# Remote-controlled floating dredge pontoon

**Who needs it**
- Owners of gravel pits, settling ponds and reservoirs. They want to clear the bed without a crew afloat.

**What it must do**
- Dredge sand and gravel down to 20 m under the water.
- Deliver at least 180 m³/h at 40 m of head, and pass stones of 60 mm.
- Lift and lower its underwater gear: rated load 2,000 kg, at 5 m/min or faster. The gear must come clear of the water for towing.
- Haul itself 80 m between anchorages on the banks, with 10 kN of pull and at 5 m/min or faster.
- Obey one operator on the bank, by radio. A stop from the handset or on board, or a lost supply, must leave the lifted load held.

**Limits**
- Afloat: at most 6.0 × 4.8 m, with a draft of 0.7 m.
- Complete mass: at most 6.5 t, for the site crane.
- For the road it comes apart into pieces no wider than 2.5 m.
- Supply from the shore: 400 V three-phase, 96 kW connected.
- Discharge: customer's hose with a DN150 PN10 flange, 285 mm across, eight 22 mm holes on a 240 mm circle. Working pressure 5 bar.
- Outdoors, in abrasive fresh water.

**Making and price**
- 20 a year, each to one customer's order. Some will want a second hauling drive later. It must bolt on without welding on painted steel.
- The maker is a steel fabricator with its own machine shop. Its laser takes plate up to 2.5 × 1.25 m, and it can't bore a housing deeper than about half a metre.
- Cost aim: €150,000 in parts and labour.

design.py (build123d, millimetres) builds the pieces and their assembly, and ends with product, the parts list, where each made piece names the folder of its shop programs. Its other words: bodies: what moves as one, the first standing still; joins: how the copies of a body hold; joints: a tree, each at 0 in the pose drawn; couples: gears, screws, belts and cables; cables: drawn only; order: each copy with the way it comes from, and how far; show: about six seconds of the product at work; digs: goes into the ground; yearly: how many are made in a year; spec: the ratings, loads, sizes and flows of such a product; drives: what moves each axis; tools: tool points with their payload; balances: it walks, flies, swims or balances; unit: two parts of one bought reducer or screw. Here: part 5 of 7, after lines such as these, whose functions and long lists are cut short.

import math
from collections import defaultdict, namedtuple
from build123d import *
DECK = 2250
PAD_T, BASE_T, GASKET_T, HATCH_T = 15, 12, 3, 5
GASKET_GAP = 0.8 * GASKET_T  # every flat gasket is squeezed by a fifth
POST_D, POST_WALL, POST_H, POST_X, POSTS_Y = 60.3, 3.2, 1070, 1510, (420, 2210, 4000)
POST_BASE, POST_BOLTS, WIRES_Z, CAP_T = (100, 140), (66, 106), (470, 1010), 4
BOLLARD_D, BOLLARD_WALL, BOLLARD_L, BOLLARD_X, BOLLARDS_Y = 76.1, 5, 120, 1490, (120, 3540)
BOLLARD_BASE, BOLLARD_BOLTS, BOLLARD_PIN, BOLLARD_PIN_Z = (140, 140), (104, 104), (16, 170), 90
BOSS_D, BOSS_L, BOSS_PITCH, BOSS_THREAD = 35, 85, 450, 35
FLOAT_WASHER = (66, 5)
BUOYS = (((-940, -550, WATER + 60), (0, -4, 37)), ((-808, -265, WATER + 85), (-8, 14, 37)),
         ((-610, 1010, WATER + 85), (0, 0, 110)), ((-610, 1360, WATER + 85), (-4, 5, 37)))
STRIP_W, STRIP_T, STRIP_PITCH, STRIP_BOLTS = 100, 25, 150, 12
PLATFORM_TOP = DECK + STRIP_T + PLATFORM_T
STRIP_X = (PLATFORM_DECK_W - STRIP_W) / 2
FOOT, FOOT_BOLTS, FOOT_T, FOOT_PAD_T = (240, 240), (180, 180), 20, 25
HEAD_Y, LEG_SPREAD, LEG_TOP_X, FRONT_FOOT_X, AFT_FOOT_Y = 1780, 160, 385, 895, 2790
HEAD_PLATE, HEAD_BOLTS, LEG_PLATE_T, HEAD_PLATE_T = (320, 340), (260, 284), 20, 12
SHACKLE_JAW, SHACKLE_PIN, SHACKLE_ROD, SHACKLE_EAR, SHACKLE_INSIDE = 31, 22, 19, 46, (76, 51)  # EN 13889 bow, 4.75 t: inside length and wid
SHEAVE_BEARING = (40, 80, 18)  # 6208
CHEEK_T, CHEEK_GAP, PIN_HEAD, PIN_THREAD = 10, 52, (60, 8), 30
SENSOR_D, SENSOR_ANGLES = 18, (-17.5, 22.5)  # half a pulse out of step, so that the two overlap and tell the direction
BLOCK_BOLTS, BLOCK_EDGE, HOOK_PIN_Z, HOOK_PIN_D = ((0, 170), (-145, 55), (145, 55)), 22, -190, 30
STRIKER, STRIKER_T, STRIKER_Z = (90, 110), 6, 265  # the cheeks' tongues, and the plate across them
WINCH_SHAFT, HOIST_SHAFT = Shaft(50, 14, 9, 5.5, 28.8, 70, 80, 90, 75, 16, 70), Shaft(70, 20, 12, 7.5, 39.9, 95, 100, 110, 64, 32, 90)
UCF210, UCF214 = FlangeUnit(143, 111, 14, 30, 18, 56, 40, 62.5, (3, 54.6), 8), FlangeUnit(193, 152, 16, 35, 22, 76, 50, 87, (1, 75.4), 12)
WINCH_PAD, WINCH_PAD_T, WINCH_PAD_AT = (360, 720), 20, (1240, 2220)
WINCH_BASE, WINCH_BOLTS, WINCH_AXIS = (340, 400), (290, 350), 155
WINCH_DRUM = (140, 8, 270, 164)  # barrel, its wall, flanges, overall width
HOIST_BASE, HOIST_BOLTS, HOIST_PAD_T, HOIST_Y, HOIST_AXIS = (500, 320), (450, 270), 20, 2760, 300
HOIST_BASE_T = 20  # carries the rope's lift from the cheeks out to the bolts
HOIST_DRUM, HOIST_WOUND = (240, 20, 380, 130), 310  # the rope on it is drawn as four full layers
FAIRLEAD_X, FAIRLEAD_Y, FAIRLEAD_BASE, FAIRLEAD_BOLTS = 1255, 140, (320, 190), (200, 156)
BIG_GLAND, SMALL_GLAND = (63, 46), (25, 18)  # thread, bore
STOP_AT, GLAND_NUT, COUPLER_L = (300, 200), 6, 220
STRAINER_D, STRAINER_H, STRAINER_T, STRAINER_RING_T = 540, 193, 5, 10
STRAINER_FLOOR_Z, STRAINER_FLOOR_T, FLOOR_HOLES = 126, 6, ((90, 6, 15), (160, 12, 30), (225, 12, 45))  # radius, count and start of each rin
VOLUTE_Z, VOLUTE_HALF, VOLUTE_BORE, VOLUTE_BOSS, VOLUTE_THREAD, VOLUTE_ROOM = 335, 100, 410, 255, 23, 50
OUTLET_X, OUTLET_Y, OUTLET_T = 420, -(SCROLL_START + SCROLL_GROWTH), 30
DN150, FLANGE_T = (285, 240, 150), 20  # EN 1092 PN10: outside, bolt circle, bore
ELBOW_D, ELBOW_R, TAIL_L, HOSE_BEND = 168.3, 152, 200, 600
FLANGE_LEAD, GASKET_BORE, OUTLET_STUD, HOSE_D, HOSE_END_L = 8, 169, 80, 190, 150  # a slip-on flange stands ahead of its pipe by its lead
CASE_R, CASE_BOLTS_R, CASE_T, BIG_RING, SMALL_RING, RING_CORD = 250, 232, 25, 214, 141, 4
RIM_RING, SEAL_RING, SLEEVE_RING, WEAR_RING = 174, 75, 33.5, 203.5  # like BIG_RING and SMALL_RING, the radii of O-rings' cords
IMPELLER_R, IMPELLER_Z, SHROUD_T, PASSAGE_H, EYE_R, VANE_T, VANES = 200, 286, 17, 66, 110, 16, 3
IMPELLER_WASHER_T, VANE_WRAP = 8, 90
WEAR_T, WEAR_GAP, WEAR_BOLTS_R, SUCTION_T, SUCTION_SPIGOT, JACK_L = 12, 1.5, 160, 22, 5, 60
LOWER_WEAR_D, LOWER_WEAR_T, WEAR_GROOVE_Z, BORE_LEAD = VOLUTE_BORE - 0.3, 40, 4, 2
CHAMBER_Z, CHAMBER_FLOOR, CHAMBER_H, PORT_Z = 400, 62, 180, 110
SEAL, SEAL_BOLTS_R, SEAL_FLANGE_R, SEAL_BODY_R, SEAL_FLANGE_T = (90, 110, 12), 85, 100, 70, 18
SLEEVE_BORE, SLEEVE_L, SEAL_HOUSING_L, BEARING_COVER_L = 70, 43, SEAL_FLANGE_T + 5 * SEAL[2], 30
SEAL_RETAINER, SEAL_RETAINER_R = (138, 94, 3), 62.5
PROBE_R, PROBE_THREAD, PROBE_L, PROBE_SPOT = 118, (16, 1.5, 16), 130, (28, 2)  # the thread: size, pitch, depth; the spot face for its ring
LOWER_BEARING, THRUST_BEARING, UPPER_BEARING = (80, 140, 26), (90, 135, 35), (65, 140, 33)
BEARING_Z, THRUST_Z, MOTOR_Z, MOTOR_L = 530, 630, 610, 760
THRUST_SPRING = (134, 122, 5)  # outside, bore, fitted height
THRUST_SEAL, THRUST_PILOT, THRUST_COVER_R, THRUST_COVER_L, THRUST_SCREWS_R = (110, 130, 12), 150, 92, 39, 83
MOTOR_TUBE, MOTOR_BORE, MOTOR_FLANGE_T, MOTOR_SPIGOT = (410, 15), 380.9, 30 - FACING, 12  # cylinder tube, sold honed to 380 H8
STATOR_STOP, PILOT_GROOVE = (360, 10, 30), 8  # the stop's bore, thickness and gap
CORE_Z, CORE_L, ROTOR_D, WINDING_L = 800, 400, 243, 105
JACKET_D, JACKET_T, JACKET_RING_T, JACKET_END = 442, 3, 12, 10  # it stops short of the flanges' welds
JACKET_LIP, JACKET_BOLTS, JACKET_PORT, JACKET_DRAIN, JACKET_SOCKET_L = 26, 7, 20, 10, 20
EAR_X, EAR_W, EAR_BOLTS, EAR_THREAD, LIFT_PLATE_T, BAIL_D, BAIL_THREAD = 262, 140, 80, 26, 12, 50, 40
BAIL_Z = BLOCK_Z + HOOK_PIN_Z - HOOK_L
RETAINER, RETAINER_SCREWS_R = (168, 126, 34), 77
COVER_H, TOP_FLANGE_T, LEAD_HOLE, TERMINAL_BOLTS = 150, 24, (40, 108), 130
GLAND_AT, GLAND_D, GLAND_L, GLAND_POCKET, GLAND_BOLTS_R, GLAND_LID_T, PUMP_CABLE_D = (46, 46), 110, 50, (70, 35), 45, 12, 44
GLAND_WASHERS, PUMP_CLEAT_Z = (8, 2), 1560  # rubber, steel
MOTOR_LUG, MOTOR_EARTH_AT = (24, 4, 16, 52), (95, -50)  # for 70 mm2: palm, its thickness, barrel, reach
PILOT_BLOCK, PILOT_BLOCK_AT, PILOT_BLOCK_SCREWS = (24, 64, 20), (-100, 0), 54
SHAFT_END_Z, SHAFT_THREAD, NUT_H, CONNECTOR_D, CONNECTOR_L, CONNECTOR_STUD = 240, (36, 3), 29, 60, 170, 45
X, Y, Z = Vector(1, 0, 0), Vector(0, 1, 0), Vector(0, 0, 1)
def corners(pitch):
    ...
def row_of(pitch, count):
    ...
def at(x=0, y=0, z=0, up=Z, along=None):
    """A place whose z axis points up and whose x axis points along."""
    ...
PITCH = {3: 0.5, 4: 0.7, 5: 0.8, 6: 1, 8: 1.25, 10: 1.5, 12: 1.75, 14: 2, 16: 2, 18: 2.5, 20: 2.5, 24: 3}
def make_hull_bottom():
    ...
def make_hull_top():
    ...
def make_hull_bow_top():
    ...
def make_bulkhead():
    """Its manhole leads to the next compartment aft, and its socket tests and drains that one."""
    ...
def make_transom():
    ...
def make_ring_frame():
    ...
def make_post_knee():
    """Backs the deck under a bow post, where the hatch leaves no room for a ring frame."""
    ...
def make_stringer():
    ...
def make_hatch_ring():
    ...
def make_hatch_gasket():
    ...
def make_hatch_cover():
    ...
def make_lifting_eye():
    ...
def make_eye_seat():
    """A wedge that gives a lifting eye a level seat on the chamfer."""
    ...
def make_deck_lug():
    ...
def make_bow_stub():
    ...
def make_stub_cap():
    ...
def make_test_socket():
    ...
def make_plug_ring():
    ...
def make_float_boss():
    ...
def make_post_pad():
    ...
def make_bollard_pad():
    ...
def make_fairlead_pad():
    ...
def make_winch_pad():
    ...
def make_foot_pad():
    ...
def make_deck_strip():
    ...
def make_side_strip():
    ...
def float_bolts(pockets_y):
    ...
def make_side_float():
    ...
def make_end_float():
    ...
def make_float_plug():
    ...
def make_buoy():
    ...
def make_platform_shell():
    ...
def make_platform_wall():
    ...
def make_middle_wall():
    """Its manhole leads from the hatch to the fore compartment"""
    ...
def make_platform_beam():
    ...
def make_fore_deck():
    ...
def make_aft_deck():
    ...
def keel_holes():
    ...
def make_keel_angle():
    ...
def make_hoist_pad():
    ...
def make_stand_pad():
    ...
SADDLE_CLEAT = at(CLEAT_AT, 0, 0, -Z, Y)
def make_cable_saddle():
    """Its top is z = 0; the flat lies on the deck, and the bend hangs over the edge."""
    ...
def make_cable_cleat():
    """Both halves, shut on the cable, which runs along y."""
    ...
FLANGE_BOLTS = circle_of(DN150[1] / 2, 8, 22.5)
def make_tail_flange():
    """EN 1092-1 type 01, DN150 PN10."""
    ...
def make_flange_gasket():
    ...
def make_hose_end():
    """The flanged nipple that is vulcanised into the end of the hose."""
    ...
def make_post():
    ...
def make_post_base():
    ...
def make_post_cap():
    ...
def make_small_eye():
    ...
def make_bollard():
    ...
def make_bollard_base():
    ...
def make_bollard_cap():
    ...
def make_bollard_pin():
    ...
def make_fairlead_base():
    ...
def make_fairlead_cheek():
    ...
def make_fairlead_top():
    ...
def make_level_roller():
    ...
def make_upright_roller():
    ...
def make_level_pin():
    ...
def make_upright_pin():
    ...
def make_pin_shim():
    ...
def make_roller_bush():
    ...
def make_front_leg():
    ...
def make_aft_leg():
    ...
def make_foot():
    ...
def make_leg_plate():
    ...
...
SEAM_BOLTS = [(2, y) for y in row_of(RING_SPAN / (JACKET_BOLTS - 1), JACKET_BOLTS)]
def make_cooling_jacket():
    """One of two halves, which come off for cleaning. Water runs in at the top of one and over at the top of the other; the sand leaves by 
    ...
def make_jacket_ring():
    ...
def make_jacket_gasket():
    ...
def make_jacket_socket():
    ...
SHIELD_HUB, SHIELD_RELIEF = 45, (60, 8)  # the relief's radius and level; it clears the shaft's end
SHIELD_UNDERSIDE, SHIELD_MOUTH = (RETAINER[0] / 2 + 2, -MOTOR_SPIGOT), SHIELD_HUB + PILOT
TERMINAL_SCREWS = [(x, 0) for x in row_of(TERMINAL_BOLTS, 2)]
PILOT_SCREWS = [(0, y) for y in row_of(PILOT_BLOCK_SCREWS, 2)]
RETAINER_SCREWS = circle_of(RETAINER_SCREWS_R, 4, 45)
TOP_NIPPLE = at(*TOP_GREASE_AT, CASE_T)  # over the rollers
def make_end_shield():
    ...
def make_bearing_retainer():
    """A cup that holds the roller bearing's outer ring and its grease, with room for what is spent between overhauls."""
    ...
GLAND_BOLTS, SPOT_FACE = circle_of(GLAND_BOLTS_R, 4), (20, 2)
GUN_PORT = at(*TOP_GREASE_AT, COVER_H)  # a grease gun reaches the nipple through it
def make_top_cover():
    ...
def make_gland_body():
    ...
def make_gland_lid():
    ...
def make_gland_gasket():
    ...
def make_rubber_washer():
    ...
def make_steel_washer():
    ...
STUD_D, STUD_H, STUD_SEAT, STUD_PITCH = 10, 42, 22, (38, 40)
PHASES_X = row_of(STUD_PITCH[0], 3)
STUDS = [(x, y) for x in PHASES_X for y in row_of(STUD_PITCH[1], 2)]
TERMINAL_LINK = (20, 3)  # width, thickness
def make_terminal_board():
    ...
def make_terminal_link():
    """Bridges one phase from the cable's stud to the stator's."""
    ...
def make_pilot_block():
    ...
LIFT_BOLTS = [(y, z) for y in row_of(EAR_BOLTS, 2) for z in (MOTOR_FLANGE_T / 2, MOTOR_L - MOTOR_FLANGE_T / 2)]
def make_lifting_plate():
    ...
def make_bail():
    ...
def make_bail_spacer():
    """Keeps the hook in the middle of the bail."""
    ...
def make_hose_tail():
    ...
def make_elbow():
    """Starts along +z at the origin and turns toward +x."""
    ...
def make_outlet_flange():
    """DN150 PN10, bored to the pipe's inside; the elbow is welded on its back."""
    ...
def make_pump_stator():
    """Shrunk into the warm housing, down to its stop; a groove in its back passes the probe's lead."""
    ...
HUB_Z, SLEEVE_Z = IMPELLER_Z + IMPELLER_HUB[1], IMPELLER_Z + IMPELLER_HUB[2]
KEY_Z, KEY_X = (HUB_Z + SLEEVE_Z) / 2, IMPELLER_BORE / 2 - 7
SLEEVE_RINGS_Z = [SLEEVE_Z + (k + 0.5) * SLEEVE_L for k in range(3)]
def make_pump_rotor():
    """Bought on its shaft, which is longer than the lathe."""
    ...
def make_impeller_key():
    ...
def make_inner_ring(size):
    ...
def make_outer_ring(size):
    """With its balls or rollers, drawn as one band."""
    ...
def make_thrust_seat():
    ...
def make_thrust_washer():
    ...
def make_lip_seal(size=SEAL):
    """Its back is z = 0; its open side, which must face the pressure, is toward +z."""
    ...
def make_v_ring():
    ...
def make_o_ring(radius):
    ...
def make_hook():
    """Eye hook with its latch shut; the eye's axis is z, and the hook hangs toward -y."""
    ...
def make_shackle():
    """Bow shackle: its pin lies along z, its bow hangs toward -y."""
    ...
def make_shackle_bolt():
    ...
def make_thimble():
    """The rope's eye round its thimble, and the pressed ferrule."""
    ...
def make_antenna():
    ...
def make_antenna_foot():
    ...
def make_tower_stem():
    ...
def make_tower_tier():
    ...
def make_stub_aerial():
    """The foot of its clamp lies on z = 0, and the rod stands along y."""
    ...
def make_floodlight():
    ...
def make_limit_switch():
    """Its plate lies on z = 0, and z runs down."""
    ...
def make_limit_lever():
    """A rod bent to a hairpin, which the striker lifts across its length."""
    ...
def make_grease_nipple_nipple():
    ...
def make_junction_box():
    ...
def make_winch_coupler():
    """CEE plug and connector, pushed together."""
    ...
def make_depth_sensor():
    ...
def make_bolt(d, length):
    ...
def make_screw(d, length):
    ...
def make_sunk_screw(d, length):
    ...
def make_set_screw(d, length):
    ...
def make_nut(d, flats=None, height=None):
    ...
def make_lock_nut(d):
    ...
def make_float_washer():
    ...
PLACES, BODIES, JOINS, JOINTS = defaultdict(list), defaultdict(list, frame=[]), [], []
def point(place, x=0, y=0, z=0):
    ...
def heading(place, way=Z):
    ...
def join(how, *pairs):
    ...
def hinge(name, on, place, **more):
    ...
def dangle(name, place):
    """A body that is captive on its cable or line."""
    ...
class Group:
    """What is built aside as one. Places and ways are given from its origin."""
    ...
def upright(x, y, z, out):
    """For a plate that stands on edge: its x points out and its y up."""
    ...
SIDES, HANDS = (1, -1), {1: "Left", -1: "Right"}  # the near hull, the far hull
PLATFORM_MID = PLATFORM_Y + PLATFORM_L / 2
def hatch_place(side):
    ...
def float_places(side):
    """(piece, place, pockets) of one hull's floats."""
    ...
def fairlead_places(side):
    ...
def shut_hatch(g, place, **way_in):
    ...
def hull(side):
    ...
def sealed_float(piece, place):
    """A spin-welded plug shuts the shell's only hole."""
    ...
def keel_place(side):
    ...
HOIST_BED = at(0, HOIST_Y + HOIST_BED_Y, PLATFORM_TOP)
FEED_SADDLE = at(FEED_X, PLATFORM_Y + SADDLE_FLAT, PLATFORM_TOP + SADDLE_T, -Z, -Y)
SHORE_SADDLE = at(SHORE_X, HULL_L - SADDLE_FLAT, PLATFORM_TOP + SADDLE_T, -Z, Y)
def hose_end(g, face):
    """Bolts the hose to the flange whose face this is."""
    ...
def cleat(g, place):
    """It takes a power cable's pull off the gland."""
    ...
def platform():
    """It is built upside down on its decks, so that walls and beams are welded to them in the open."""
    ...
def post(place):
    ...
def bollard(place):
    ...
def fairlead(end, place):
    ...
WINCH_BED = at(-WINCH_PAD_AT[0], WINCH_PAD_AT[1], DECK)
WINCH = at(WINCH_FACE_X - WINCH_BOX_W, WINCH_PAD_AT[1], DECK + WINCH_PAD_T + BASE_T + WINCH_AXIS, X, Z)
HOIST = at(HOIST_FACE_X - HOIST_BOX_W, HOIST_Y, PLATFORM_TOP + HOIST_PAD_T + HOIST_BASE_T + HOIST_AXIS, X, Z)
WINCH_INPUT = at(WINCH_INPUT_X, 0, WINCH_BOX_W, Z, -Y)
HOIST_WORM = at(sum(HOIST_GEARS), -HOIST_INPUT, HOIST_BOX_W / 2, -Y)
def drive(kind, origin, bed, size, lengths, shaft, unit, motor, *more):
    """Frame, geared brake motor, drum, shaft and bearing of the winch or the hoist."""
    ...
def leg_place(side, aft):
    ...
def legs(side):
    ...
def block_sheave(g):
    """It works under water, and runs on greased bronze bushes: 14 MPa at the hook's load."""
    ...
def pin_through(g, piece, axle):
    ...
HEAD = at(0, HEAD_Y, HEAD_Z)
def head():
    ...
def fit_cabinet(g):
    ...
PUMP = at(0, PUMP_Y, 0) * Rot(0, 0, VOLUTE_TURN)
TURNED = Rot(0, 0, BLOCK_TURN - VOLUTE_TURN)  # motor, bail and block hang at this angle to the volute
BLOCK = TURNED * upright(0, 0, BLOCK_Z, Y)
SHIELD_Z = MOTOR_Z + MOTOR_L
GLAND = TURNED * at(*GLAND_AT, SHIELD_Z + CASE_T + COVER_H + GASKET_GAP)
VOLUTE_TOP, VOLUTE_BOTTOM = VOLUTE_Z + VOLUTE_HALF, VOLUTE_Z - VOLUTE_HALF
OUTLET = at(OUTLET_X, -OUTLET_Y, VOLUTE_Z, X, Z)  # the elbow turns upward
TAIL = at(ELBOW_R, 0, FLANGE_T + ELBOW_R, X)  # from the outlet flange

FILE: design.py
TAIL_FACE = OUTLET * Pos(0, 0, GASKET_GAP) * TAIL * Pos(0, 0, TAIL_L + FLANGE_LEAD)
PUMP_CLEAT = TURNED * at(EAR_X + LIFT_PLATE_T, 0, PUMP_CLEAT_Z, X, Z)


def pump_bearing(g, name, z, way, shaft):
    inner, _ = g.unit(way, (f"{name} inner ring", at(z=z), "pump shaft"), (f"{name} outer ring", at(z=z)))
    join("press", (inner, shaft))


def stretch_on(g, piece, z, onto, body=None):
    """An O-ring that is stretched over a piece grips in its groove"""
    join("press", (g.form(piece, at(z=z), "opened", body), onto))


def fit_thrust_cover(g):
    top = at(z=MOTOR_Z + HOUSING_TOP)
    cover = Group("thrust cover", PUMP * top, "pump")
    ring = cover.put("Thrust cover", at())
    cover.put("Grease seal", at(z=THRUST_COVER_L - 3, up=-Z), way=-Z, press=ring)
    cover.screw("Grease union", GREASE_INLET * PROUD)
    g.take(cover)
    g.bolt("Screw M6x50", top, THRUST_SCREWS, THRUST_COVER_L)
    for piece, place in (("Grease union", GREASE_RISER), ("Grease plug", GREASE_PORT)):
        g.screw(piece, at(z=MOTOR_Z) * place * PROUD)


JACKET = TURNED * at(z=MOTOR_Z + JACKET_Z)
JACKET_SOCKET = at(0, JACKET_D / 2, JACKET_PORT_Z, Y)
JACKET_SEAM = upright(SEAM_X, 0, JACKET_L / 2, X)  # its z points to -y
JACKET_NIPPLE = JACKET * Rot(0, 0, 180) * JACKET_SOCKET * Pos(0, 0, JACKET_SOCKET_L) * PROUD
VOLUTE = at(z=VOLUTE_Z, up=-Z)
BLEED_NIPPLE = VOLUTE * BLEED * PROUD
MOTOR_EARTH = at(*MOTOR_EARTH_AT, along=Y)


def fit_jacket(g):
    """Its seams lie behind the lifting plates, so that each half comes off sideways. Two screws hang each on the rings, and the bolts draw both tight."""
    seams = [JACKET * Rot(0, 0, turn) * JACKET_SEAM for turn in (0, 180)]
    for turn in (0, 180):
        place = JACKET * Rot(0, 0, turn)
        half, out = Group("jacket", PUMP * place, "pump"), Vector(heading(place, Y))
        shell = half.put("Cooling jacket", at())
        half.put("Jacket socket", JACKET_SOCKET, way=Y, weld=shell)
        g.take(half, out)
        g.screw("Screw M6x12", *[place * at(0, JACKET_D / 2, z, Y) for z in RINGS_Z])
        if not turn:
            g.put("Jacket gasket", *[seam * Pos(0, 0, -GASKET_T / 2) for seam in seams], way=-out)
    for seam in seams:
        g.bolt("Bolt M8x20", seam, SEAM_BOLTS, GASKET_GAP / 2 + JACKET_T)
        g.screw("Lock nut M8", *[seam * at(x, y, -GASKET_GAP / 2 - JACKET_T, -Z) for x, y in SEAM_BOLTS])
    g.screw("Hose nipple", JACKET_NIPPLE)


def pump_motor(g):
    """Every shaft seal is turned over, with its open side toward the slurry; the two in the motor face their grease."""
    g.put("Bearing housing", at(z=MOTOR_Z))
    g.screw("Moisture probe", at(z=MOTOR_Z) * PROBE, travel=2 * PROBE_L)
    g.put("Thrust spring", at(z=THRUST_Z - THRUST_SPRING[2]))
    _, washer = g.unit(Z, ("Thrust bearing seat", at(z=THRUST_Z)), ("Thrust bearing washer", at(z=THRUST_Z), "pump shaft"))
    fit_thrust_cover(g)
    shaft = g.put("Pump rotor", at(), body="pump shaft", press=washer)
    for k in (2, 1, 0):  # the cover shuts these in; they locate the shaft
        pump_bearing(g, "Ball bearing", BEARING_Z + k * LOWER_BEARING[2], -Z, shaft)
    for z in SLEEVE_RINGS_Z:
        stretch_on(g, "Sleeve O-ring", z, shaft, "pump shaft")
    g.put("Shaft sleeve", at(z=BEARING_Z, up=-Z), way=-Z, body="pump shaft")  # nose down, for the cover's seals
    cover = Group("bearing cover", PUMP * Pos(0, 0, BEARING_Z - BEARING_COVER_L), "pump")
    ring = cover.put("Bearing cover", at())
    for k in (2, 1):
        cover.put("Lip seal", at(z=k * SEAL[2], up=-Z), way=-Z, press=ring)
    g.put("Seal O-ring", at(z=MOTOR_Z + HOUSING_MOUTH + GROOVE[1] / 2), way=-Z)
    g.take(cover, -Z)
    g.bolt("Screw M10x40", at(z=BEARING_Z - BEARING_COVER_L, up=-Z), SEAL_BOLTS)
    seals = Group("seal housing", PUMP * Pos(0, 0, CHAMBER_Z + 2), "pump")
    ring = seals.put("Seal housing", at())
    for k, piece in enumerate(["PTFE seal"] * 2 + ["Lip seal"] * 3, 1):
        seals.put(piece, at(z=SEAL_FLANGE_T + k * SEAL[2], up=-Z), press=ring)
    seals.put("Seal retainer", at(z=SEAL_HOUSING_L))
    seals.bolt("Screw M5x12", at(z=SEAL_HOUSING_L), SEAL_RETAINER_SCREWS, SEAL_RETAINER[2])
    chamber = Group("oil chamber", PUMP * Pos(0, 0, CHAMBER_Z), "pump")
    chamber.put("Oil chamber", at())
    chamber.put("Seal O-ring", at(z=SEAL_FLANGE_T + 2 + GROOVE[1] / 2), way=-Z)
    chamber.take(seals, -Z)
    chamber.bolt("Screw M10x20", at(z=2 + SINK[1], up=-Z), SEAL_BOLTS)
    chamber.screw("Oil plug", *[port * Pos(0, 0, 1) for port in PORTS])  # the taper binds a turn or two short of flush
    for piece in ("Small O-ring", "Rim O-ring"):
        chamber.put(piece, at(z=CHAMBER_H - GROOVE[1] / 2))
    g.take(chamber, -Z)
    g.bolt("Screw M16x50", at(z=MOTOR_Z), INNER_BOLTS)
    for k in (1, 0):  # these two wear, and are changed from the wet end: nose up
        g.put("Shaft sleeve", at(z=SLEEVE_Z + k * SLEEVE_L), way=-Z, body="pump shaft")
    g.put("Big O-ring", at(z=MOTOR_Z - GROOVE[1] / 2))
    case = Group("motor housing", PUMP * TURNED * Pos(0, 0, MOTOR_Z), "pump")
    pipe = case.put("Motor tube", at())
    case.put("Stator stop", at(z=CORE_Z - MOTOR_Z - STATOR_STOP[1]), way=-Z, weld=pipe)
    case.put("Jacket ring", *[at(z=JACKET_Z + z - JACKET_RING_T / 2) for z in RINGS_Z], travel=MOTOR_L, weld=pipe)
    case.put("Motor flange", at(z=MOTOR_FLANGE_T, up=-Z), way=-Z, weld=pipe)
    case.put("Motor flange", at(z=MOTOR_L - MOTOR_FLANGE_T), weld=pipe)
    case.put("Pump stator", at(z=CORE_Z - MOTOR_Z), press=pipe)
    g.take(case)
    g.bolt_from_outside("Bolt M16x55", at(z=CHAMBER_Z + CHAMBER_H, up=-Z), [(x, -y) for x, y in MOTOR_BOLTS], 58)
    shield = Group("end shield", PUMP * TURNED * Pos(0, 0, SHIELD_Z), "pump")
    shield.put("End shield", at())
    pump_bearing(shield, "Roller bearing", -SHIELD_HUB, -Z, shaft)  # its rollers let the warm shaft grow
    mouth = at(z=-SHIELD_MOUTH, up=-Z)
    cup = Group("retainer", shield.origin * mouth, "pump")
    ring = cup.put("Bearing retainer", at())
    cup.put("Lip seal", at(z=RETAINER[2] - 3, up=-Z), way=-Z, press=ring)
    shield.take(cup, -Z)
    shield.bolt("Screw M6x45", mouth, RETAINER_SCREWS, RETAINER[2])
    shield.screw("Grease nipple", TOP_NIPPLE)
    shield.put("Big O-ring", at(z=GROOVE[1] / 2), way=-Z)
    g.take(shield)
    top = TURNED * at(z=SHIELD_Z + CASE_T)
    g.bolt("Screw M16x50", top, CASE_BOLTS)
    fit_jacket(g)
    g.put("Motor earth lug", top * MOTOR_EARTH)  # on bare iron, under a screw of its own
    g.screw("Screw M10x20", top * MOTOR_EARTH * Pos(0, 0, MOTOR_LUG[1]))
    g.put("Pilot block", top * Pos(*PILOT_BLOCK_AT))
    g.bolt("Screw M4x16", top * Pos(*PILOT_BLOCK_AT), PILOT_SCREWS, 8)
    g.unit(Z, ("Terminal board", top), *[("Terminal link", top * Pos(x, 0, STUD_SEAT)) for x in PHASES_X],
           *[("Terminal nut", top * Pos(x, y, STUD_SEAT + TERMINAL_LINK[1])) for x, y in STUDS])
    g.bolt("Screw M8x25", top, TERMINAL_SCREWS, 12)
    g.put("Small O-ring", top * Pos(0, 0, -GROOVE[1] / 2))
    g.put("Top cover", top)
    g.bolt("Screw M12x40", top, INNER_BOLTS, TOP_FLANGE_T - SPOT_FACE[1])
    g.screw("Oil plug", top * GUN_PORT * PROUD)
    g.put("Gland gasket", GLAND * Pos(0, 0, -GASKET_GAP))
    g.put("Gland body", GLAND)
    for k in range(3):
        z = GLAND_L - GLAND_POCKET[1] + k * sum(GLAND_WASHERS)
        g.put("Rubber washer", GLAND * Pos(0, 0, z))
        if k < 2:
            g.put("Steel washer", GLAND * Pos(0, 0, z + GLAND_WASHERS[0]))
    g.put("Gland lid", GLAND * Pos(0, 0, GLAND_L))
    g.bolt("Screw M8x75", GLAND, GLAND_BOLTS, GLAND_L + GLAND_LID_T)
    return shaft


def pump_wet_end(g, shaft):
    g.put("Impeller key", at(KEY_X, 0, KEY_Z), way=X, body="pump shaft", press=shaft)
    g.put("V-ring", at(z=SLEEVE_Z + 2), way=-Z, body="pump shaft", press="Shaft sleeve-3")  # stretched on
    g.put("Upper wear plate", at(z=CHAMBER_Z - WEAR_T), way=-Z)
    g.screw("Sunk screw M10x25", *[at(x, y, CHAMBER_Z - WEAR_T, -Z) for x, y in WEAR_SCREWS])
    g.put("Impeller", at(z=IMPELLER_Z), way=-Z, body="pump shaft")
    g.put("Impeller washer", at(z=HUB_Z, up=-Z), way=-Z, body="pump shaft")
    g.screw("Impeller nut", at(z=HUB_Z - IMPELLER_WASHER_T, up=-Z), body="pump shaft")
    g.put("Big O-ring", at(z=VOLUTE_TOP - GROOVE[1] / 2), way=-Z)
    g.put("Volute", VOLUTE, way=-Z)
    g.bolt_from_outside("Bolt M16x45", at(z=VOLUTE_TOP + CASE_T), CASE_BOLTS, 48)
    g.put("Big O-ring", at(z=VOLUTE_BOTTOM + GROOVE[1] / 2), way=-Z)
    underside, plate_z = VOLUTE_BOTTOM - SUCTION_T, IMPELLER_Z - WEAR_GAP - LOWER_WEAR_T
    cover = Group("suction cover", PUMP, "pump")
    cover.put("Suction cover", at(z=underside))
    cover.screw("Jack screw", *[at(x, y, plate_z - JACK_L, -Z) for x, y in JACK_SCREWS])
    cover.screw("Nut M12", *[at(x, y, underside, -Z) for x, y in JACK_SCREWS])
    wear = cover.put("Lower wear plate", at(z=plate_z))
    stretch_on(cover, "Wear O-ring", plate_z + WEAR_GROOVE_Z + GROOVE[0] / 2, wear)
    cover.screw("Bolt M12x60", *[at(x, y, underside, -Z) for x, y in PULL_SCREWS])
    g.take(cover, -Z)
    g.bolt("Screw M16x40", at(z=underside, up=-Z), COVER_BOLTS)
    collar = HUB_Z - IMPELLER_WASHER_T - NUT_H - CONNECTOR_L
    g.put("Connector", at(z=collar), way=-Z, body="pump shaft")
    basket = Group("strainer", PUMP, "pump")
    foot = basket.put("Strainer foot", at())
    shell = basket.put("Strainer", at(z=STRAINER_RING_T), weld=foot)
    basket.put("Strainer floor", at(z=STRAINER_RING_T + STRAINER_FLOOR_Z), weld=shell)
    basket.put("Strainer top", at(z=STRAINER_RING_T + STRAINER_H), weld=shell)
    g.take(basket, -Z)
    g.bolt("Screw M16x30", at(z=underside - STRAINER_RING_T, up=-Z), STRAINER_BOLTS)
    g.put("Agitator", at(z=collar), way=-Z, body="pump shaft")
    g.screw("Hose nipple", BLEED_NIPPLE)
    g.bolt("Outlet stud", OUTLET, FLANGE_BOLTS, OUTLET_STUD - OUTLET_T)
    g.put("Flange gasket", OUTLET, way=X)
    adapter = Group("outlet adapter", PUMP * OUTLET * Pos(0, 0, GASKET_GAP), "pump")
    flange = adapter.put("Outlet flange", at())
    elbow = adapter.put("Elbow", at(z=FLANGE_T), weld=flange)
    pipe = adapter.put("Hose tail", TAIL, way=X, weld=elbow)
    adapter.put("Tail flange", TAIL * Pos(0, 0, TAIL_L + FLANGE_LEAD - FLANGE_T), way=X, weld=pipe)
    g.take(adapter, X)
    g.bolt_from_outside("Lock nut M20", OUTLET * Pos(0, 0, GASKET_GAP + FLANGE_T), FLANGE_BOLTS, 28)
    hose_end(g, TAIL_FACE)


def hook_block():
    g = Group("hook block", PUMP * BLOCK, "pump")
    cheeks = [g.put("Block cheek", at(z=-CHEEK_GAP / 2 - CHEEK_T))]
    g.put("Block spacer", *[at(x, y, -CHEEK_GAP / 2) for x, y in BLOCK_BOLTS])
    cheeks.append(g.put("Block cheek", at(z=CHEEK_GAP / 2)))
    g.put("Striker", at(0, STRIKER_Z, 0, Y), way=Y, weld=cheeks)
    g.bolt("Bolt M12x90", at(z=CHEEK_GAP / 2 + CHEEK_T), BLOCK_BOLTS)
    g.screw("Lock nut M12", *[at(x, y, -CHEEK_GAP / 2 - CHEEK_T, -Z) for x, y in BLOCK_BOLTS])
    block_sheave(g)
    return g


def pump():
    g = Group("pump", PUMP, "pump")
    pump_wet_end(g, pump_motor(g))
    across = Vector(heading(TURNED, X))
    for side in (-1, 1):
        face = TURNED * upright(side * EAR_X, 0, MOTOR_Z, side * Y)
        g.put("Lifting plate", face, way=side * across)
        g.bolt("Bolt M16x35", face, LIFT_BOLTS, LIFT_PLATE_T)
        if side < 0:
            bail = g.put("Bail", TURNED * at(-EAR_X, 0, BAIL_Z, X), way=across)
            g.put("Bail spacer", TURNED * at(-EAR_X, 0, BAIL_Z, X), way=across, travel=600)
            g.put("Hook", BLOCK * Pos(0, HOOK_PIN_Z), way=across, linked=bail)
            g.put("Bail spacer", TURNED * at(EAR_X, 0, BAIL_Z, -X), way=across)
        g.screw("Bolt M20x45", face * Pos(0, BAIL_Z - MOTOR_Z, LIFT_PLATE_T))
    cleat(g, PUMP_CLEAT)
    g.take(hook_block())
    pin_through(g, "Hook pin", BLOCK * Pos(0, HOOK_PIN_Z))
    hinge("pump shaft", "pump", PUMP * at(z=CORE_Z, up=-Z))
    return g


COUPLER = Location((205, 3110, DECK + 430), (0, 40, 0))

def dredge():
    g = Group("dredge")
    g.take(hull(1))
    g.take(platform(), -X)
    g.take(hull(-1), -X)
    for side in SIDES:
        g.bolt("Bolt M20x30", at(side * STRIP_X, PLATFORM_MID, PLATFORM_TOP), [(0, y) for y in row_of(STRIP_PITCH, STRIP_BOLTS)])
        g.screw("Bolt M20x30", *[keel_place(side) * hole for hole in keel_holes()], travel=32, then=Z * -900)
    for place in map(hatch_place, (1, -1, 0)):
        shut_hatch(g, place)
    for side in SIDES:
        for piece, place, pockets in float_places(side):
            g.take(sealed_float(piece, place), Vector(heading(place, X)))
            seats = [place * at(BOSS_L, y, z, X) for y, z in float_bolts(pockets)]
            g.screw("Float washer", *seats)
            g.screw("Bolt M16x30", *[seat * Pos(0, 0, FLOAT_WASHER[1]) for seat in seats])
    for end, place in zip(("bow", "stern"), fairlead_places(-1)):
        g.take(fairlead(end, place * Pos(0, 0, PAD_T)))
        g.bolt("Bolt M12x25", place, corners(FAIRLEAD_BOLTS), PAD_T + BASE_T)
    g.take(drive("Winch", WINCH, WINCH_BED * Pos(0, 0, WINCH_PAD_T), WINCH_DRUM, WINCH_LENGTHS, WINCH_SHAFT, UCF210, WINCH_INPUT,
                 ("Winch layshaft", at(WINCH_LAY_X), "winch layshaft")))
    g.bolt("Bolt M16x30", WINCH_BED, corners(WINCH_BOLTS), WINCH_PAD_T + BASE_T)
    g.take(drive("Hoist", HOIST, HOIST_BED * Pos(0, 0, HOIST_PAD_T), HOIST_DRUM, HOIST_LENGTHS, HOIST_SHAFT, UCF214, HOIST_WORM))
    g.bolt("Bolt M16x35", HOIST_BED, corners(HOIST_BOLTS), HOIST_PAD_T + HOIST_BASE_T)
    for side in SIDES:
        for build, x, ys, bolts in ((post, POST_X, POSTS_Y, POST_BOLTS), (bollard, BOLLARD_X, BOLLARDS_Y, BOLLARD_BOLTS)):
            for y in ys:
                g.take(build(at(side * x, y, DECK + PAD_T)))
                g.bolt("Bolt M12x25", at(side * x, y, DECK), corners(bolts), PAD_T + BASE_T)
        g.take(legs(side), side * X)
        for aft in (False, True):
            g.bolt("Bolt M20x40", Pos(leg_place(side, aft).position), corners(FOOT_BOLTS))
    g.take(head())
    for side in SIDES:
        g.bolt("Bolt M16x30", HEAD * Pos(side * LEG_TOP_X, 0), corners(HEAD_BOLTS))
    fit_cabinet(g)
    g.take(pump(), -Y)
    for saddle in (FEED_SADDLE, SHORE_SADDLE):
        cleat(g, saddle * SADDLE_CLEAT)
    g.put("Winch coupler", COUPLER, way=Y, travel=900, body="coupler")
    dangle("coupler", COUPLER * Pos(0, 0, COUPLER_L / 2))
    for k, (place, turn) in enumerate(BUOYS, 1):
        g.put("Buoy", Location(place, turn), body=f"buoy {k}")
        dangle(f"buoy {k}", Location(place, turn) * Pos(0, 0, 100))  # it rocks about its metacentre
    return g.steps


ORDER = dredge()


def copies(name, piece):
    return [place * piece for place in PLACES[name]]


if __name__ == "__main__":
    assembly = Compound(children=[
        *copies("Hull bottom", make_hull_bottom()),  # Hull bottom
        *copies("Stringer", make_stringer()),  # Stringer
        *copies("Ring frame", make_ring_frame()),  # Ring frame
        *copies("Post knee", make_post_knee()),  # Post knee
        *copies("Bulkhead", make_bulkhead()),  # Bulkhead
        *copies("Hull bow top", make_hull_bow_top()),  # Hull bow top
        *copies("Hull top", make_hull_top()),  # Hull top
        *copies("Transom", make_transom()),  # Transom
        *copies("Test socket", make_test_socket()),  # Test socket
        *copies("Bow stub", make_bow_stub()),  # Bow stub
        *copies("Stub cap", make_stub_cap()),  # Stub cap
        *copies("Float boss", make_float_boss()),  # Float boss
        *copies("Hatch ring", make_hatch_ring()),  # Hatch ring
        *copies("Foot pad", make_foot_pad()),  # Foot pad
        *copies("Winch pad", make_winch_pad()),  # Winch pad
        *copies("Deck strip", make_deck_strip()),  # Deck strip
        *copies("Fairlead pad", make_fairlead_pad()),  # Fairlead pad
        *copies("Post pad", make_post_pad()),  # Post pad
        *copies("Bollard pad", make_bollard_pad()),  # Bollard pad
        *copies("Lifting eye", make_lifting_eye()),  # Lifting eye
        *copies("Eye seat", make_eye_seat()),  # Eye seat
        *copies("Side strip", make_side_strip()),  # Side strip
        *copies("Plug ring", make_plug_ring()),  # Plug ring
        *copies("Plug M20", make_bolt(20, 20)),  # Plug M20
        *copies("Platform shell", make_platform_shell()),  # Platform shell
        *copies("Platform wall", make_platform_wall()),  # Platform wall
        *copies("Middle wall", make_middle_wall()),  # Middle wall
        *copies("Platform beam", make_platform_beam()),  # Platform beam
        *copies("Fore deck", make_fore_deck()),  # Fore deck
        *copies("Aft deck", make_aft_deck()),  # Aft deck
        *copies("Hoist pad", make_hoist_pad()),  # Hoist pad
        *copies("Stand pad", make_stand_pad()),  # Stand pad
        *copies("Back boss", make_back_boss()),  # Back boss
        *copies("Keel angle", make_keel_angle()),  # Keel angle
        *copies("Cable saddle", make_cable_saddle()),  # Cable saddle
        *copies("Deck lug", make_deck_lug()),  # Deck lug
        *copies("Bolt M20x30", make_bolt(20, 30)),  # Bolt M20x30
        *copies("Flange gasket", make_flange_gasket()),  # Flange gasket
        *copies("Hose end", make_hose_end()),  # Hose end
        *copies("Bolt M20x70", make_bolt(20, 70)),  # Bolt M20x70
        *copies("Lock nut M20", make_lock_nut(20)),  # Lock nut M20
        *copies("Hatch gasket", make_hatch_gasket()),  # Hatch gasket
        *copies("Hatch cover", make_hatch_cover()),  # Hatch cover
        *copies("Hatch bolt", make_bolt(12, 20)),  # Hatch bolt
        *copies("Cable cleat", make_cable_cleat()),  # Cable cleat
        *copies("Screw M8x50", make_screw(8, 50)),  # Screw M8x50
        *copies("Side float", make_side_float()),  # Side float
        *copies("Float plug", make_float_plug()),  # Float plug
        *copies("Float washer", make_float_washer()),  # Float washer
        *copies("Bolt M16x30", make_bolt(16, 30)),  # Bolt M16x30
        *copies("End float", make_end_float()),  # End float
        *copies("Fairlead base", make_fairlead_base()),  # Fairlead base
        *copies("Fairlead cheek", make_fairlead_cheek()),  # Fairlead cheek
        *copies("Fairlead top", make_fairlead_top()),  # Fairlead top
        *copies("Upright roller", make_upright_roller()),  # Upright roller
        *copies("Roller bush", make_roller_bush()),  # Roller bush
        *copies("Upright pin", make_upright_pin()),  # Upright pin
        *copies("Pin shim", make_pin_shim()),  # Pin shim
        *copies("Sunk screw M10x25", make_sunk_screw(10, 25)),  # Sunk screw M10x25
        *copies("Bolt M10x25", make_bolt(10, 25)),  # Bolt M10x25
        *copies("Level roller", make_level_roller()),  # Level roller
        *copies("Level pin", make_level_pin()),  # Level pin
        *copies("Bolt M12x25", make_bolt(12, 25)),  # Bolt M12x25
        *copies("Winch base", make_winch_base()),  # Winch base
        *copies("Winch cheek", make_winch_cheek()),  # Winch cheek
        *copies("Winch guard", make_winch_guard()),  # Winch guard
        *copies("Winch gearbox", make_winch_gearbox()),  # Winch gearbox
        *copies("Winch wheel", make_winch_wheel()),  # Winch wheel
        *copies("Winch rotor", make_winch_rotor()),  # Winch rotor
        *copies("Winch layshaft", make_winch_layshaft()),  # Winch layshaft
        *copies("Winch motor", make_winch_motor()),  # Winch motor
        *copies("Winch stator", make_winch_stator()),  # Winch stator
        *copies("Winch brake", make_winch_brake()),  # Winch brake
        *copies("Winch cowl", make_winch_cowl()),  # Winch cowl
        *copies("Winch barrel", make_winch_barrel()),  # Winch barrel
        *copies("Capstan cone", make_capstan_cone()),  # Capstan cone
        *copies("Winch flange", make_winch_flange()),  # Winch flange
        *copies("Drum hub", make_drum_hub()),  # Drum hub
        *copies("Winch wire", make_winch_wire()),  # Winch wire
        *copies("Winch shaft", make_winch_shaft()),  # Winch shaft
        *copies("Winch key", make_winch_key()),  # Winch key
        *copies("Drum spacer", make_drum_spacer()),  # Drum spacer
        *copies("Bearing unit", make_bearing_unit()),  # Bearing unit
        *copies("Bearing unit ring", make_bearing_unit_ring()),  # Bearing unit ring
        *copies("Grub screw", make_set_screw(8, 8)),  # Grub screw
        *copies("Bolt M14x30", make_bolt(14, 30)),  # Bolt M14x30
        *copies("End washer", make_end_washer()),  # End washer
        *copies("Bolt M16x35", make_bolt(16, 35)),  # Bolt M16x35
        *copies("Hoist base", make_hoist_base()),  # Hoist base
        *copies("Hoist cheek", make_hoist_cheek()),  # Hoist cheek
        *copies("Hoist gearbox", make_hoist_gearbox()),  # Hoist gearbox
        *copies("Hoist wheel", make_hoist_wheel()),  # Hoist wheel
        *copies("Hoist rotor", make_hoist_rotor()),  # Hoist rotor
        *copies("Hoist motor", make_hoist_motor()),  # Hoist motor
        *copies("Hoist stator", make_hoist_stator()),  # Hoist stator
        *copies("Hoist brake", make_hoist_brake()),  # Hoist brake
        *copies("Hoist cowl", make_hoist_cowl()),  # Hoist cowl
        *copies("Hoist barrel", make_hoist_barrel()),  # Hoist barrel
        *copies("Hoist flange", make_hoist_flange()),  # Hoist flange
        *copies("Hoist hub", make_hoist_hub()),  # Hoist hub
        *copies("Hoist rope", make_hoist_rope()),  # Hoist rope
        *copies("Rope clamp", make_rope_clamp()),  # Rope clamp
        *copies("Bolt M10x30", make_bolt(10, 30)),  # Bolt M10x30
        *copies("Hoist shaft", make_hoist_shaft()),  # Hoist shaft
        *copies("Hoist key", make_hoist_key()),  # Hoist key
        *copies("Hoist spacer", make_hoist_spacer()),  # Hoist spacer
        *copies("Hoist bearing", make_hoist_bearing()),  # Hoist bearing
        *copies("Hoist bearing ring", make_hoist_bearing_ring()),  # Hoist bearing ring
        *copies("Hoist grub screw", make_set_screw(12, 12)),  # Hoist grub screw
        *copies("Hoist washer", make_hoist_washer()),  # Hoist washer
        *copies("Drum switch", make_drum_switch()),  # Drum switch
        *copies("Drum switch shaft", make_drum_switch_shaft()),  # Drum switch shaft
        *copies("Switch stay", make_switch_stay()),  # Switch stay
        *copies("Post base", make_post_base()),  # Post base
        *copies("Post", make_post()),  # Post
        *copies("Post cap", make_post_cap()),  # Post cap
        *copies("Small eye", make_small_eye()),  # Small eye
        *copies("Bollard base", make_bollard_base()),  # Bollard base
        *copies("Bollard", make_bollard()),  # Bollard
        *copies("Bollard pin", make_bollard_pin()),  # Bollard pin
        *copies("Bollard cap", make_bollard_cap()),  # Bollard cap
        *copies("Leg plate", make_leg_plate()),  # Leg plate
        *copies("Front leg", make_front_leg()),  # Front leg
        *copies("Foot", make_foot()),  # Foot
        *copies("Aft leg", make_aft_leg()),  # Aft leg
        *copies("Bolt M20x40", make_bolt(20, 40)),  # Bolt M20x40
        *copies("Cable duct", make_cable_duct()),  # Cable duct
        *copies("Head beam", make_head_beam()),  # Head beam
        *copies("Head cap", make_head_cap()),  # Head cap
        *copies("Head plate", make_head_plate()),  # Head plate
        *copies("Gusset", make_gusset()),  # Gusset
        *copies("Anchor lug", make_anchor_lug()),  # Anchor lug
        *copies("Head cheek", make_head_cheek()),  # Head cheek
        *copies("Sensor cheek", make_sensor_cheek()),  # Sensor cheek
        *copies("Sheave", make_sheave()),  # Sheave
        *copies("Sheave bearing inner ring", make_inner_ring(SHEAVE_BEARING)),  # Sheave bearing inner ring
        *copies("Sheave bearing outer ring", make_outer_ring(SHEAVE_BEARING)),  # Sheave bearing outer ring
        *copies("Middle ring", make_middle_ring()),  # Middle ring
        *copies("Side ring", make_side_ring()),  # Side ring
        *copies("Sheave pin", make_sheave_pin()),  # Sheave pin
        *copies("Depth sensor", make_depth_sensor()),  # Depth sensor
        *copies("Sensor nut", make_nut(SENSOR_D, 24, GLAND_NUT)),  # Sensor nut
        *copies("Sheave hood", make_sheave_hood()),  # Sheave hood
        *copies("Bolt M8x12", make_bolt(8, 12)),  # Bolt M8x12
        *copies("Load cell", make_load_cell()),  # Load cell
        *copies("Bolt M20x80", make_bolt(20, 80)),  # Bolt M20x80
        *copies("Shackle", make_shackle()),  # Shackle
        *copies("Shackle bolt", make_shackle_bolt()),  # Shackle bolt
        *copies("Shackle nut", make_nut(SHACKLE_PIN, 32, SHACKLE_ROD)),  # Shackle nut
        *copies("Thimble", make_thimble()),  # Thimble
        *copies("Limit switch", make_limit_switch()),  # Limit switch
        *copies("Limit lever", make_limit_lever()),  # Limit lever
        *copies("Screw M8x12", make_screw(8, 12)),  # Screw M8x12
        *copies("Junction box", make_junction_box()),  # Junction box
        *copies("Floodlight", make_floodlight()),  # Floodlight
        *copies("Mast base", make_mast_base()),  # Mast base
        *copies("Mast", make_mast()),  # Mast
        *copies("Screw M8x16", make_screw(8, 16)),  # Screw M8x16
        *copies("Antenna foot", make_antenna_foot()),  # Antenna foot
        *copies("Antenna", make_antenna()),  # Antenna
        *copies("Tower stem", make_tower_stem()),  # Tower stem
        *copies("White tier", make_tower_tier()),  # White tier
        *copies("Blue tier", make_tower_tier()),  # Blue tier
        *copies("Amber tier", make_tower_tier()),  # Amber tier
        *copies("Red tier", make_tower_tier()),  # Red tier
        *copies("Tower cap", make_tower_tier()),  # Tower cap
        *copies("Bottom rail", make_bottom_rail()),  # Bottom rail
        *copies("Stand upright", make_stand_upright()),  # Stand upright
        *copies("Top rail", make_top_rail()),  # Top rail
        *copies("Stand mast", make_stand_mast()),  # Stand mast
        *copies("End arm", make_end_arm()),  # End arm
        *copies("Post arm", make_post_arm()),  # Post arm
        *copies("Stand post", make_stand_post()),  # Stand post
        *copies("Stand web", make_stand_web()),  # Stand web
        *copies("Stand base", make_stand_base()),  # Stand base
        *copies("Stub aerial", make_stub_aerial()),  # Stub aerial
        *copies("Cabinet floor", make_cabinet_floor()),  # Cabinet floor
        *copies("Cabinet back", make_cabinet_back()),  # Cabinet back
        *copies("Outlet side", make_outlet_side()),  # Outlet side
        *copies("Inlet side", make_inlet_side()),  # Inlet side
        *copies("Cabinet roof", make_cabinet_roof()),  # Cabinet roof
        *copies("Vent hood", make_vent_hood()),  # Vent hood
        *copies("Left hinge pin", make_hinge_pin(1)),  # Left hinge pin
        *copies("Right hinge pin", make_hinge_pin(-1)),  # Right hinge pin
        *copies("Mullion", make_mullion()),  # Mullion
        *copies("Door stop", make_door_stop()),  # Door stop
        *copies("Drip strip", make_drip_strip()),  # Drip strip
        *copies("Cabinet tab", make_cabinet_tab()),  # Cabinet tab
        *copies("Crush sleeve", make_crush_sleeve()),  # Crush sleeve
        *copies("Bolt M8x65", make_bolt(8, 65)),  # Bolt M8x65
        *copies("Lock nut M8", make_lock_nut(8)),  # Lock nut M8
        *copies("Earth lug", make_earth_lug()),  # Earth lug
        *copies("Screw M6x12", make_screw(6, 12)),  # Screw M6x12
        *copies("Power plate", make_power_plate()),  # Power plate
        *copies("Isolator", make_switchgear("Isolator")),  # Isolator
        *copies("Isolator shaft", make_isolator_shaft()),  # Isolator shaft
        *copies("Screw M5x10", make_screw(5, 10)),  # Screw M5x10
        *copies("Main breaker", make_switchgear("Main breaker")),  # Main breaker
        *copies("Contactor", make_switchgear("Contactor")),  # Contactor
        *copies("Soft starter", make_switchgear("Soft starter")),  # Soft starter
        *copies("Hoist inverter", make_switchgear("Hoist inverter")),  # Hoist inverter
        *copies("Winch inverter", make_switchgear("Winch inverter")),  # Winch inverter
        *copies("Power terminals", make_switchgear("Power terminals")),  # Power terminals
        *copies("Brake resistor", make_switchgear("Brake resistor")),  # Brake resistor
        *copies("Leakage transformer", make_switchgear("Leakage transformer")),  # Leakage transformer
        *copies("Control plate", make_control_plate()),  # Control plate
        *copies("Radio receiver", make_switchgear("Radio receiver")),  # Radio receiver
        *copies("Load limiter", make_switchgear("Load limiter")),  # Load limiter
        *copies("Probe relay", make_switchgear("Probe relay")),  # Probe relay
        *copies("Mounting rail", make_mounting_rail()),  # Mounting rail
        *copies("Screw M5x6", make_screw(5, 6)),  # Screw M5x6
        *copies("Motor breakers", make_rail_gear("Motor breakers")),  # Motor breakers
        *copies("Phase relay", make_rail_gear("Phase relay")),  # Phase relay
        *copies("Leakage relay", make_rail_gear("Leakage relay")),  # Leakage relay
        *copies("Power supply", make_rail_gear("Power supply")),  # Power supply
        *copies("Brake relays", make_rail_gear("Brake relays")),  # Brake relays
        *copies("Safety relay", make_rail_gear("Safety relay")),  # Safety relay
        *copies("PLC", make_rail_gear("PLC")),  # PLC
        *copies("Terminal strip", make_rail_gear("Terminal strip")),  # Terminal strip
        *copies("Modem", make_rail_gear("Modem")),  # Modem
        *copies("Heater", make_switchgear("Heater")),  # Heater
        *copies("Control transformer", make_switchgear("Control transformer")),  # Control transformer
        *copies("Coupling relay", make_rail_gear("Coupling relay")),  # Coupling relay
        *copies("Limit relay", make_rail_gear("Limit relay")),  # Limit relay
        *copies("Standoff", make_standoff()),  # Standoff
        *copies("Depth board", make_depth_board()),  # Depth board
        *copies("Screw M3x6", make_screw(3, 6)),  # Screw M3x6
        *copies("Big gland", make_big_gland()),  # Big gland
        *copies("Big gland nut", make_nut(BIG_GLAND[0], 72, GLAND_NUT)),  # Big gland nut
        *copies("Small gland", make_small_gland()),  # Small gland
        *copies("Small gland nut", make_nut(SMALL_GLAND[0], 32, GLAND_NUT)),  # Small gland nut
        *copies("Outlet filter", make_outlet_filter()),  # Outlet filter
        *copies("Screw M4x12", make_screw(4, 12)),  # Screw M4x12
        *copies("Filter fan", make_filter_fan()),  # Filter fan
        *copies("Stop button", make_stop_body()),  # Stop button
        *copies("Stop button head", make_stop_head()),  # Stop button head
        *copies("Stop button nut", make_nut(22, 28, GLAND_NUT)),  # Stop button nut
        *copies("Isolator door", make_isolator_door()),  # Isolator door
        *copies("Left hinge socket", make_hinge_socket(1)),  # Left hinge socket
        *copies("Door seal", make_door_seal()),  # Door seal
        *copies("Door", make_door()),  # Door
        *copies("Door rail", make_door_rail()),  # Door rail
        *copies("Door stile", make_door_stile()),  # Door stile
        *copies("Right hinge socket", make_hinge_socket(-1)),  # Right hinge socket
        *copies("Door ring", make_door_ring()),  # Door ring
        *copies("Isolator handle base", make_isolator_handle_base()),  # Isolator handle base
        *copies("Isolator handle", make_isolator_handle()),  # Isolator handle
        *copies("Screw M4x20", make_screw(4, 20)),  # Screw M4x20
        *copies("Bearing housing", make_bearing_housing()),  # Bearing housing
        *copies("Moisture probe", make_moisture_probe()),  # Moisture probe
        *copies("Thrust spring", make_thrust_spring()),  # Thrust spring
        *copies("Thrust bearing seat", make_thrust_seat()),  # Thrust bearing seat
        *copies("Thrust bearing washer", make_thrust_washer()),  # Thrust bearing washer
        *copies("Pump rotor", make_pump_rotor()),  # Pump rotor
        *copies("Ball bearing inner ring", make_inner_ring(LOWER_BEARING)),  # Ball bearing inner ring
        *copies("Ball bearing outer ring", make_outer_ring(LOWER_BEARING)),  # Ball bearing outer ring
        *copies("Bearing cover", make_bearing_cover()),  # Bearing cover
        *copies("Lip seal", make_lip_seal()),  # Lip seal
        *copies("Thrust cover", make_thrust_cover()),  # Thrust cover
        *copies("Grease seal", make_lip_seal(THRUST_SEAL)),  # Grease seal
        *copies("Grease union", make_grease_union()),  # Grease union
        *copies("Grease plug", make_grease_plug()),  # Grease plug
        *copies("Screw M6x50", make_screw(6, 50)),  # Screw M6x50
        *copies("Screw M6x45", make_screw(6, 45)),  # Screw M6x45
        *copies("Seal O-ring", make_o_ring(SEAL_RING)),  # Seal O-ring
        *copies("Screw M10x40", make_screw(10, 40)),  # Screw M10x40
        *copies("Sleeve O-ring", make_o_ring(SLEEVE_RING)),  # Sleeve O-ring
        *copies("Shaft sleeve", make_shaft_sleeve()),  # Shaft sleeve
        *copies("Seal housing", make_seal_housing()),  # Seal housing
        *copies("PTFE seal", make_lip_seal()),  # PTFE seal
        *copies("Seal retainer", make_seal_retainer()),  # Seal retainer
        *copies("Screw M5x12", make_screw(5, 12)),  # Screw M5x12
        *copies("Oil chamber", make_oil_chamber()),  # Oil chamber
        *copies("Screw M10x20", make_screw(10, 20)),  # Screw M10x20
        *copies("Oil plug", make_oil_plug()),  # Oil plug
        *copies("Small O-ring", make_o_ring(SMALL_RING)),  # Small O-ring
        *copies("Rim O-ring", make_o_ring(RIM_RING)),  # Rim O-ring
        *copies("Screw M16x50", make_screw(16, 50)),  # Screw M16x50
        *copies("Big O-ring", make_o_ring(BIG_RING)),  # Big O-ring
        *copies("Motor tube", make_motor_tube()),  # Motor tube
        *copies("Stator stop", make_stator_stop()),  # Stator stop
        *copies("Motor flange", make_motor_flange()),  # Motor flange
        *copies("Cooling jacket", make_cooling_jacket()),  # Cooling jacket
        *copies("Jacket ring", make_jacket_ring()),  # Jacket ring
        *copies("Jacket socket", make_jacket_socket()),  # Jacket socket
        *copies("Jacket gasket", make_jacket_gasket()),  # Jacket gasket
        *copies("Hose nipple", make_hose_nipple()),  # Hose nipple
        *copies("Bolt M8x20", make_bolt(8, 20)),  # Bolt M8x20
        *copies("Pump stator", make_pump_stator()),  # Pump stator
        *copies("Bolt M16x55", make_bolt(16, 55)),  # Bolt M16x55
        *copies("End shield", make_end_shield()),  # End shield
        *copies("Roller bearing inner ring", make_inner_ring(UPPER_BEARING)),  # Roller bearing inner ring
        *copies("Roller bearing outer ring", make_outer_ring(UPPER_BEARING)),  # Roller bearing outer ring
        *copies("Bearing retainer", make_bearing_retainer()),  # Bearing retainer
        *copies("Terminal board", make_terminal_board()),  # Terminal board
        *copies("Terminal link", make_terminal_link()),  # Terminal link
        *copies("Terminal nut", make_nut(STUD_D)),  # Terminal nut
        *copies("Motor earth lug", make_motor_earth_lug()),  # Motor earth lug
        *copies("Pilot block", make_pilot_block()),  # Pilot block
        *copies("Screw M4x16", make_screw(4, 16)),  # Screw M4x16
        *copies("Screw M8x25", make_screw(8, 25)),  # Screw M8x25
        *copies("Top cover", make_top_cover()),  # Top cover
        *copies("Screw M12x40", make_screw(12, 40)),  # Screw M12x40
        *copies("Gland gasket", make_gland_gasket()),  # Gland gasket
        *copies("Gland body", make_gland_body()),  # Gland body
        *copies("Rubber washer", make_rubber_washer()),  # Rubber washer
        *copies("Steel washer", make_steel_washer()),  # Steel washer
        *copies("Gland lid", make_gland_lid()),  # Gland lid
        *copies("Screw M8x75", make_screw(8, 75)),  # Screw M8x75
        *copies("Impeller key", make_impeller_key()),  # Impeller key
        *copies("V-ring", make_v_ring()),  # V-ring
        *copies("Upper wear plate", make_upper_wear_plate()),  # Upper wear plate
        *copies("Impeller", make_impeller()),  # Impeller
        *copies("Impeller washer", make_impeller_washer()),  # Impeller washer
        *copies("Impeller nut", make_nut(SHAFT_THREAD[0], 55, NUT_H)),  # Impeller nut
        *copies("Volute", make_volute()),  # Volute
        *copies("Bolt M16x45", make_bolt(16, 45)),  # Bolt M16x45
        *copies("Suction cover", make_suction_cover()),  # Suction cover
        *copies("Jack screw", make_set_screw(12, JACK_L)),  # Jack screw
        *copies("Nut M12", make_nut(12)),  # Nut M12
        *copies("Lower wear plate", make_lower_wear_plate()),  # Lower wear plate
        *copies("Wear O-ring", make_o_ring(WEAR_RING)),  # Wear O-ring
        *copies("Bolt M12x60", make_bolt(12, 60)),  # Bolt M12x60
        *copies("Screw M16x40", make_screw(16, 40)),  # Screw M16x40
        *copies("Connector", make_connector()),  # Connector
        *copies("Agitator", make_agitator()),  # Agitator
        *copies("Strainer foot", make_strainer_foot()),  # Strainer foot
        *copies("Strainer", make_strainer()),  # Strainer
        *copies("Strainer floor", make_strainer_floor()),  # Strainer floor
        *copies("Strainer top", make_strainer_top()),  # Strainer top
        *copies("Screw M16x30", make_screw(16, 30)),  # Screw M16x30
        *copies("Outlet stud", make_set_screw(20, OUTLET_STUD)),  # Outlet stud
        *copies("Outlet flange", make_outlet_flange()),  # Outlet flange
        *copies("Elbow", make_elbow()),  # Elbow
        *copies("Hose tail", make_hose_tail()),  # Hose tail
        *copies("Tail flange", make_tail_flange()),  # Tail flange
        *copies("Lifting plate", make_lifting_plate()),  # Lifting plate
        *copies("Bail", make_bail()),  # Bail
        *copies("Bail spacer", make_bail_spacer()),  # Bail spacer
        *copies("Hook", make_hook()),  # Hook
        *copies("Bolt M20x45", make_bolt(20, 45)),  # Bolt M20x45
        *copies("Block cheek", make_block_cheek()),  # Block cheek
        *copies("Block spacer", make_block_spacer()),  # Block spacer
        *copies("Striker", make_striker()),  # Striker
        *copies("Bolt M12x90", make_bolt(12, 90)),  # Bolt M12x90
        *copies("Lock nut M12", make_lock_nut(12)),  # Lock nut M12
        *copies("Sheave bush", make_sheave_bush()),  # Sheave bush
        *copies("Block pin", make_block_pin()),  # Block pin
        *copies("Grease nipple", make_grease_nipple_nipple()),  # Grease nipple
        *copies("Hook pin", make_hook_pin()),  # Hook pin
        *copies("Winch coupler", make_winch_coupler()),  # Winch coupler

        *copies("Buoy", make_buoy()),  # Buoy
    ])


def made(material, finish, *names):
    return {name: {"folder": name.lower().replace(" ", "_"), "material": material, "finish": finish} for name in names}


def bought(what, material, finish, **grams):
    """The parts of one bought unit, with their masses."""
    return {name.replace("_", " "): {"bought": what, "material": material, "finish": finish, "grams": mass} for name, mass in grams.items()}


def thread(male, d, pitch, start, end, x=0, y=0):
    return {"male": male, "d": d, "pitch": pitch, "from": [x, y, start], "to": [x, y, end]}


def grub_threads(shaft, unit):
    start = (unit.race - shaft.d) / 2 - unit.grub
    return [{**thread(False, unit.grub, PITCH[unit.grub], 0, 0), "from": point(place, z=start), "to": point(place, z=-unit.grub)}
            for place in grub_screws(shaft, unit)]


S235, STAINLESS = "mild steel S235", "stainless steel 304"
GREEN, BLACK, GREY, PUMP_GREY = "#35c02a paint", "#131315 paint", "#7c8087 paint", "#9a9c98 paint"
WINCH_UNIT = "parallel-shaft gearbox 106:1, hollow shaft 50, with IEC 90L brake motor 1.5 kW 400 V IP66"
HOIST_UNIT = "helical-worm gearbox 100:1, hollow shaft 70, with IEC 100L brake motor 4 kW 400 V IP66"
PUMP_UNIT = "built-in induction motor 90 kW 400 V, four poles, class H, rotor on its shaft"
TERMINAL_UNIT = "motor terminal board, six M10 studs, 200 A, with its three links and their nuts"
HANDLE_UNIT = "door-coupling rotary handle with detent, for an 8 mm square shaft, lockable, IP65"
ISOLATOR_UNIT = "switch-disconnector 3-pole 250 A with 8 mm square shaft"
LIMIT_UNIT = "hoist limit switch with sprung rod lever, 2 NC with positive opening, IP67"
CAM_UNIT = "geared cam limit switch 1:50, three cams with positive opening, IP66"
TOWER_UNIT = "signal tower 24 V 8 W, four tiers, on a stem"
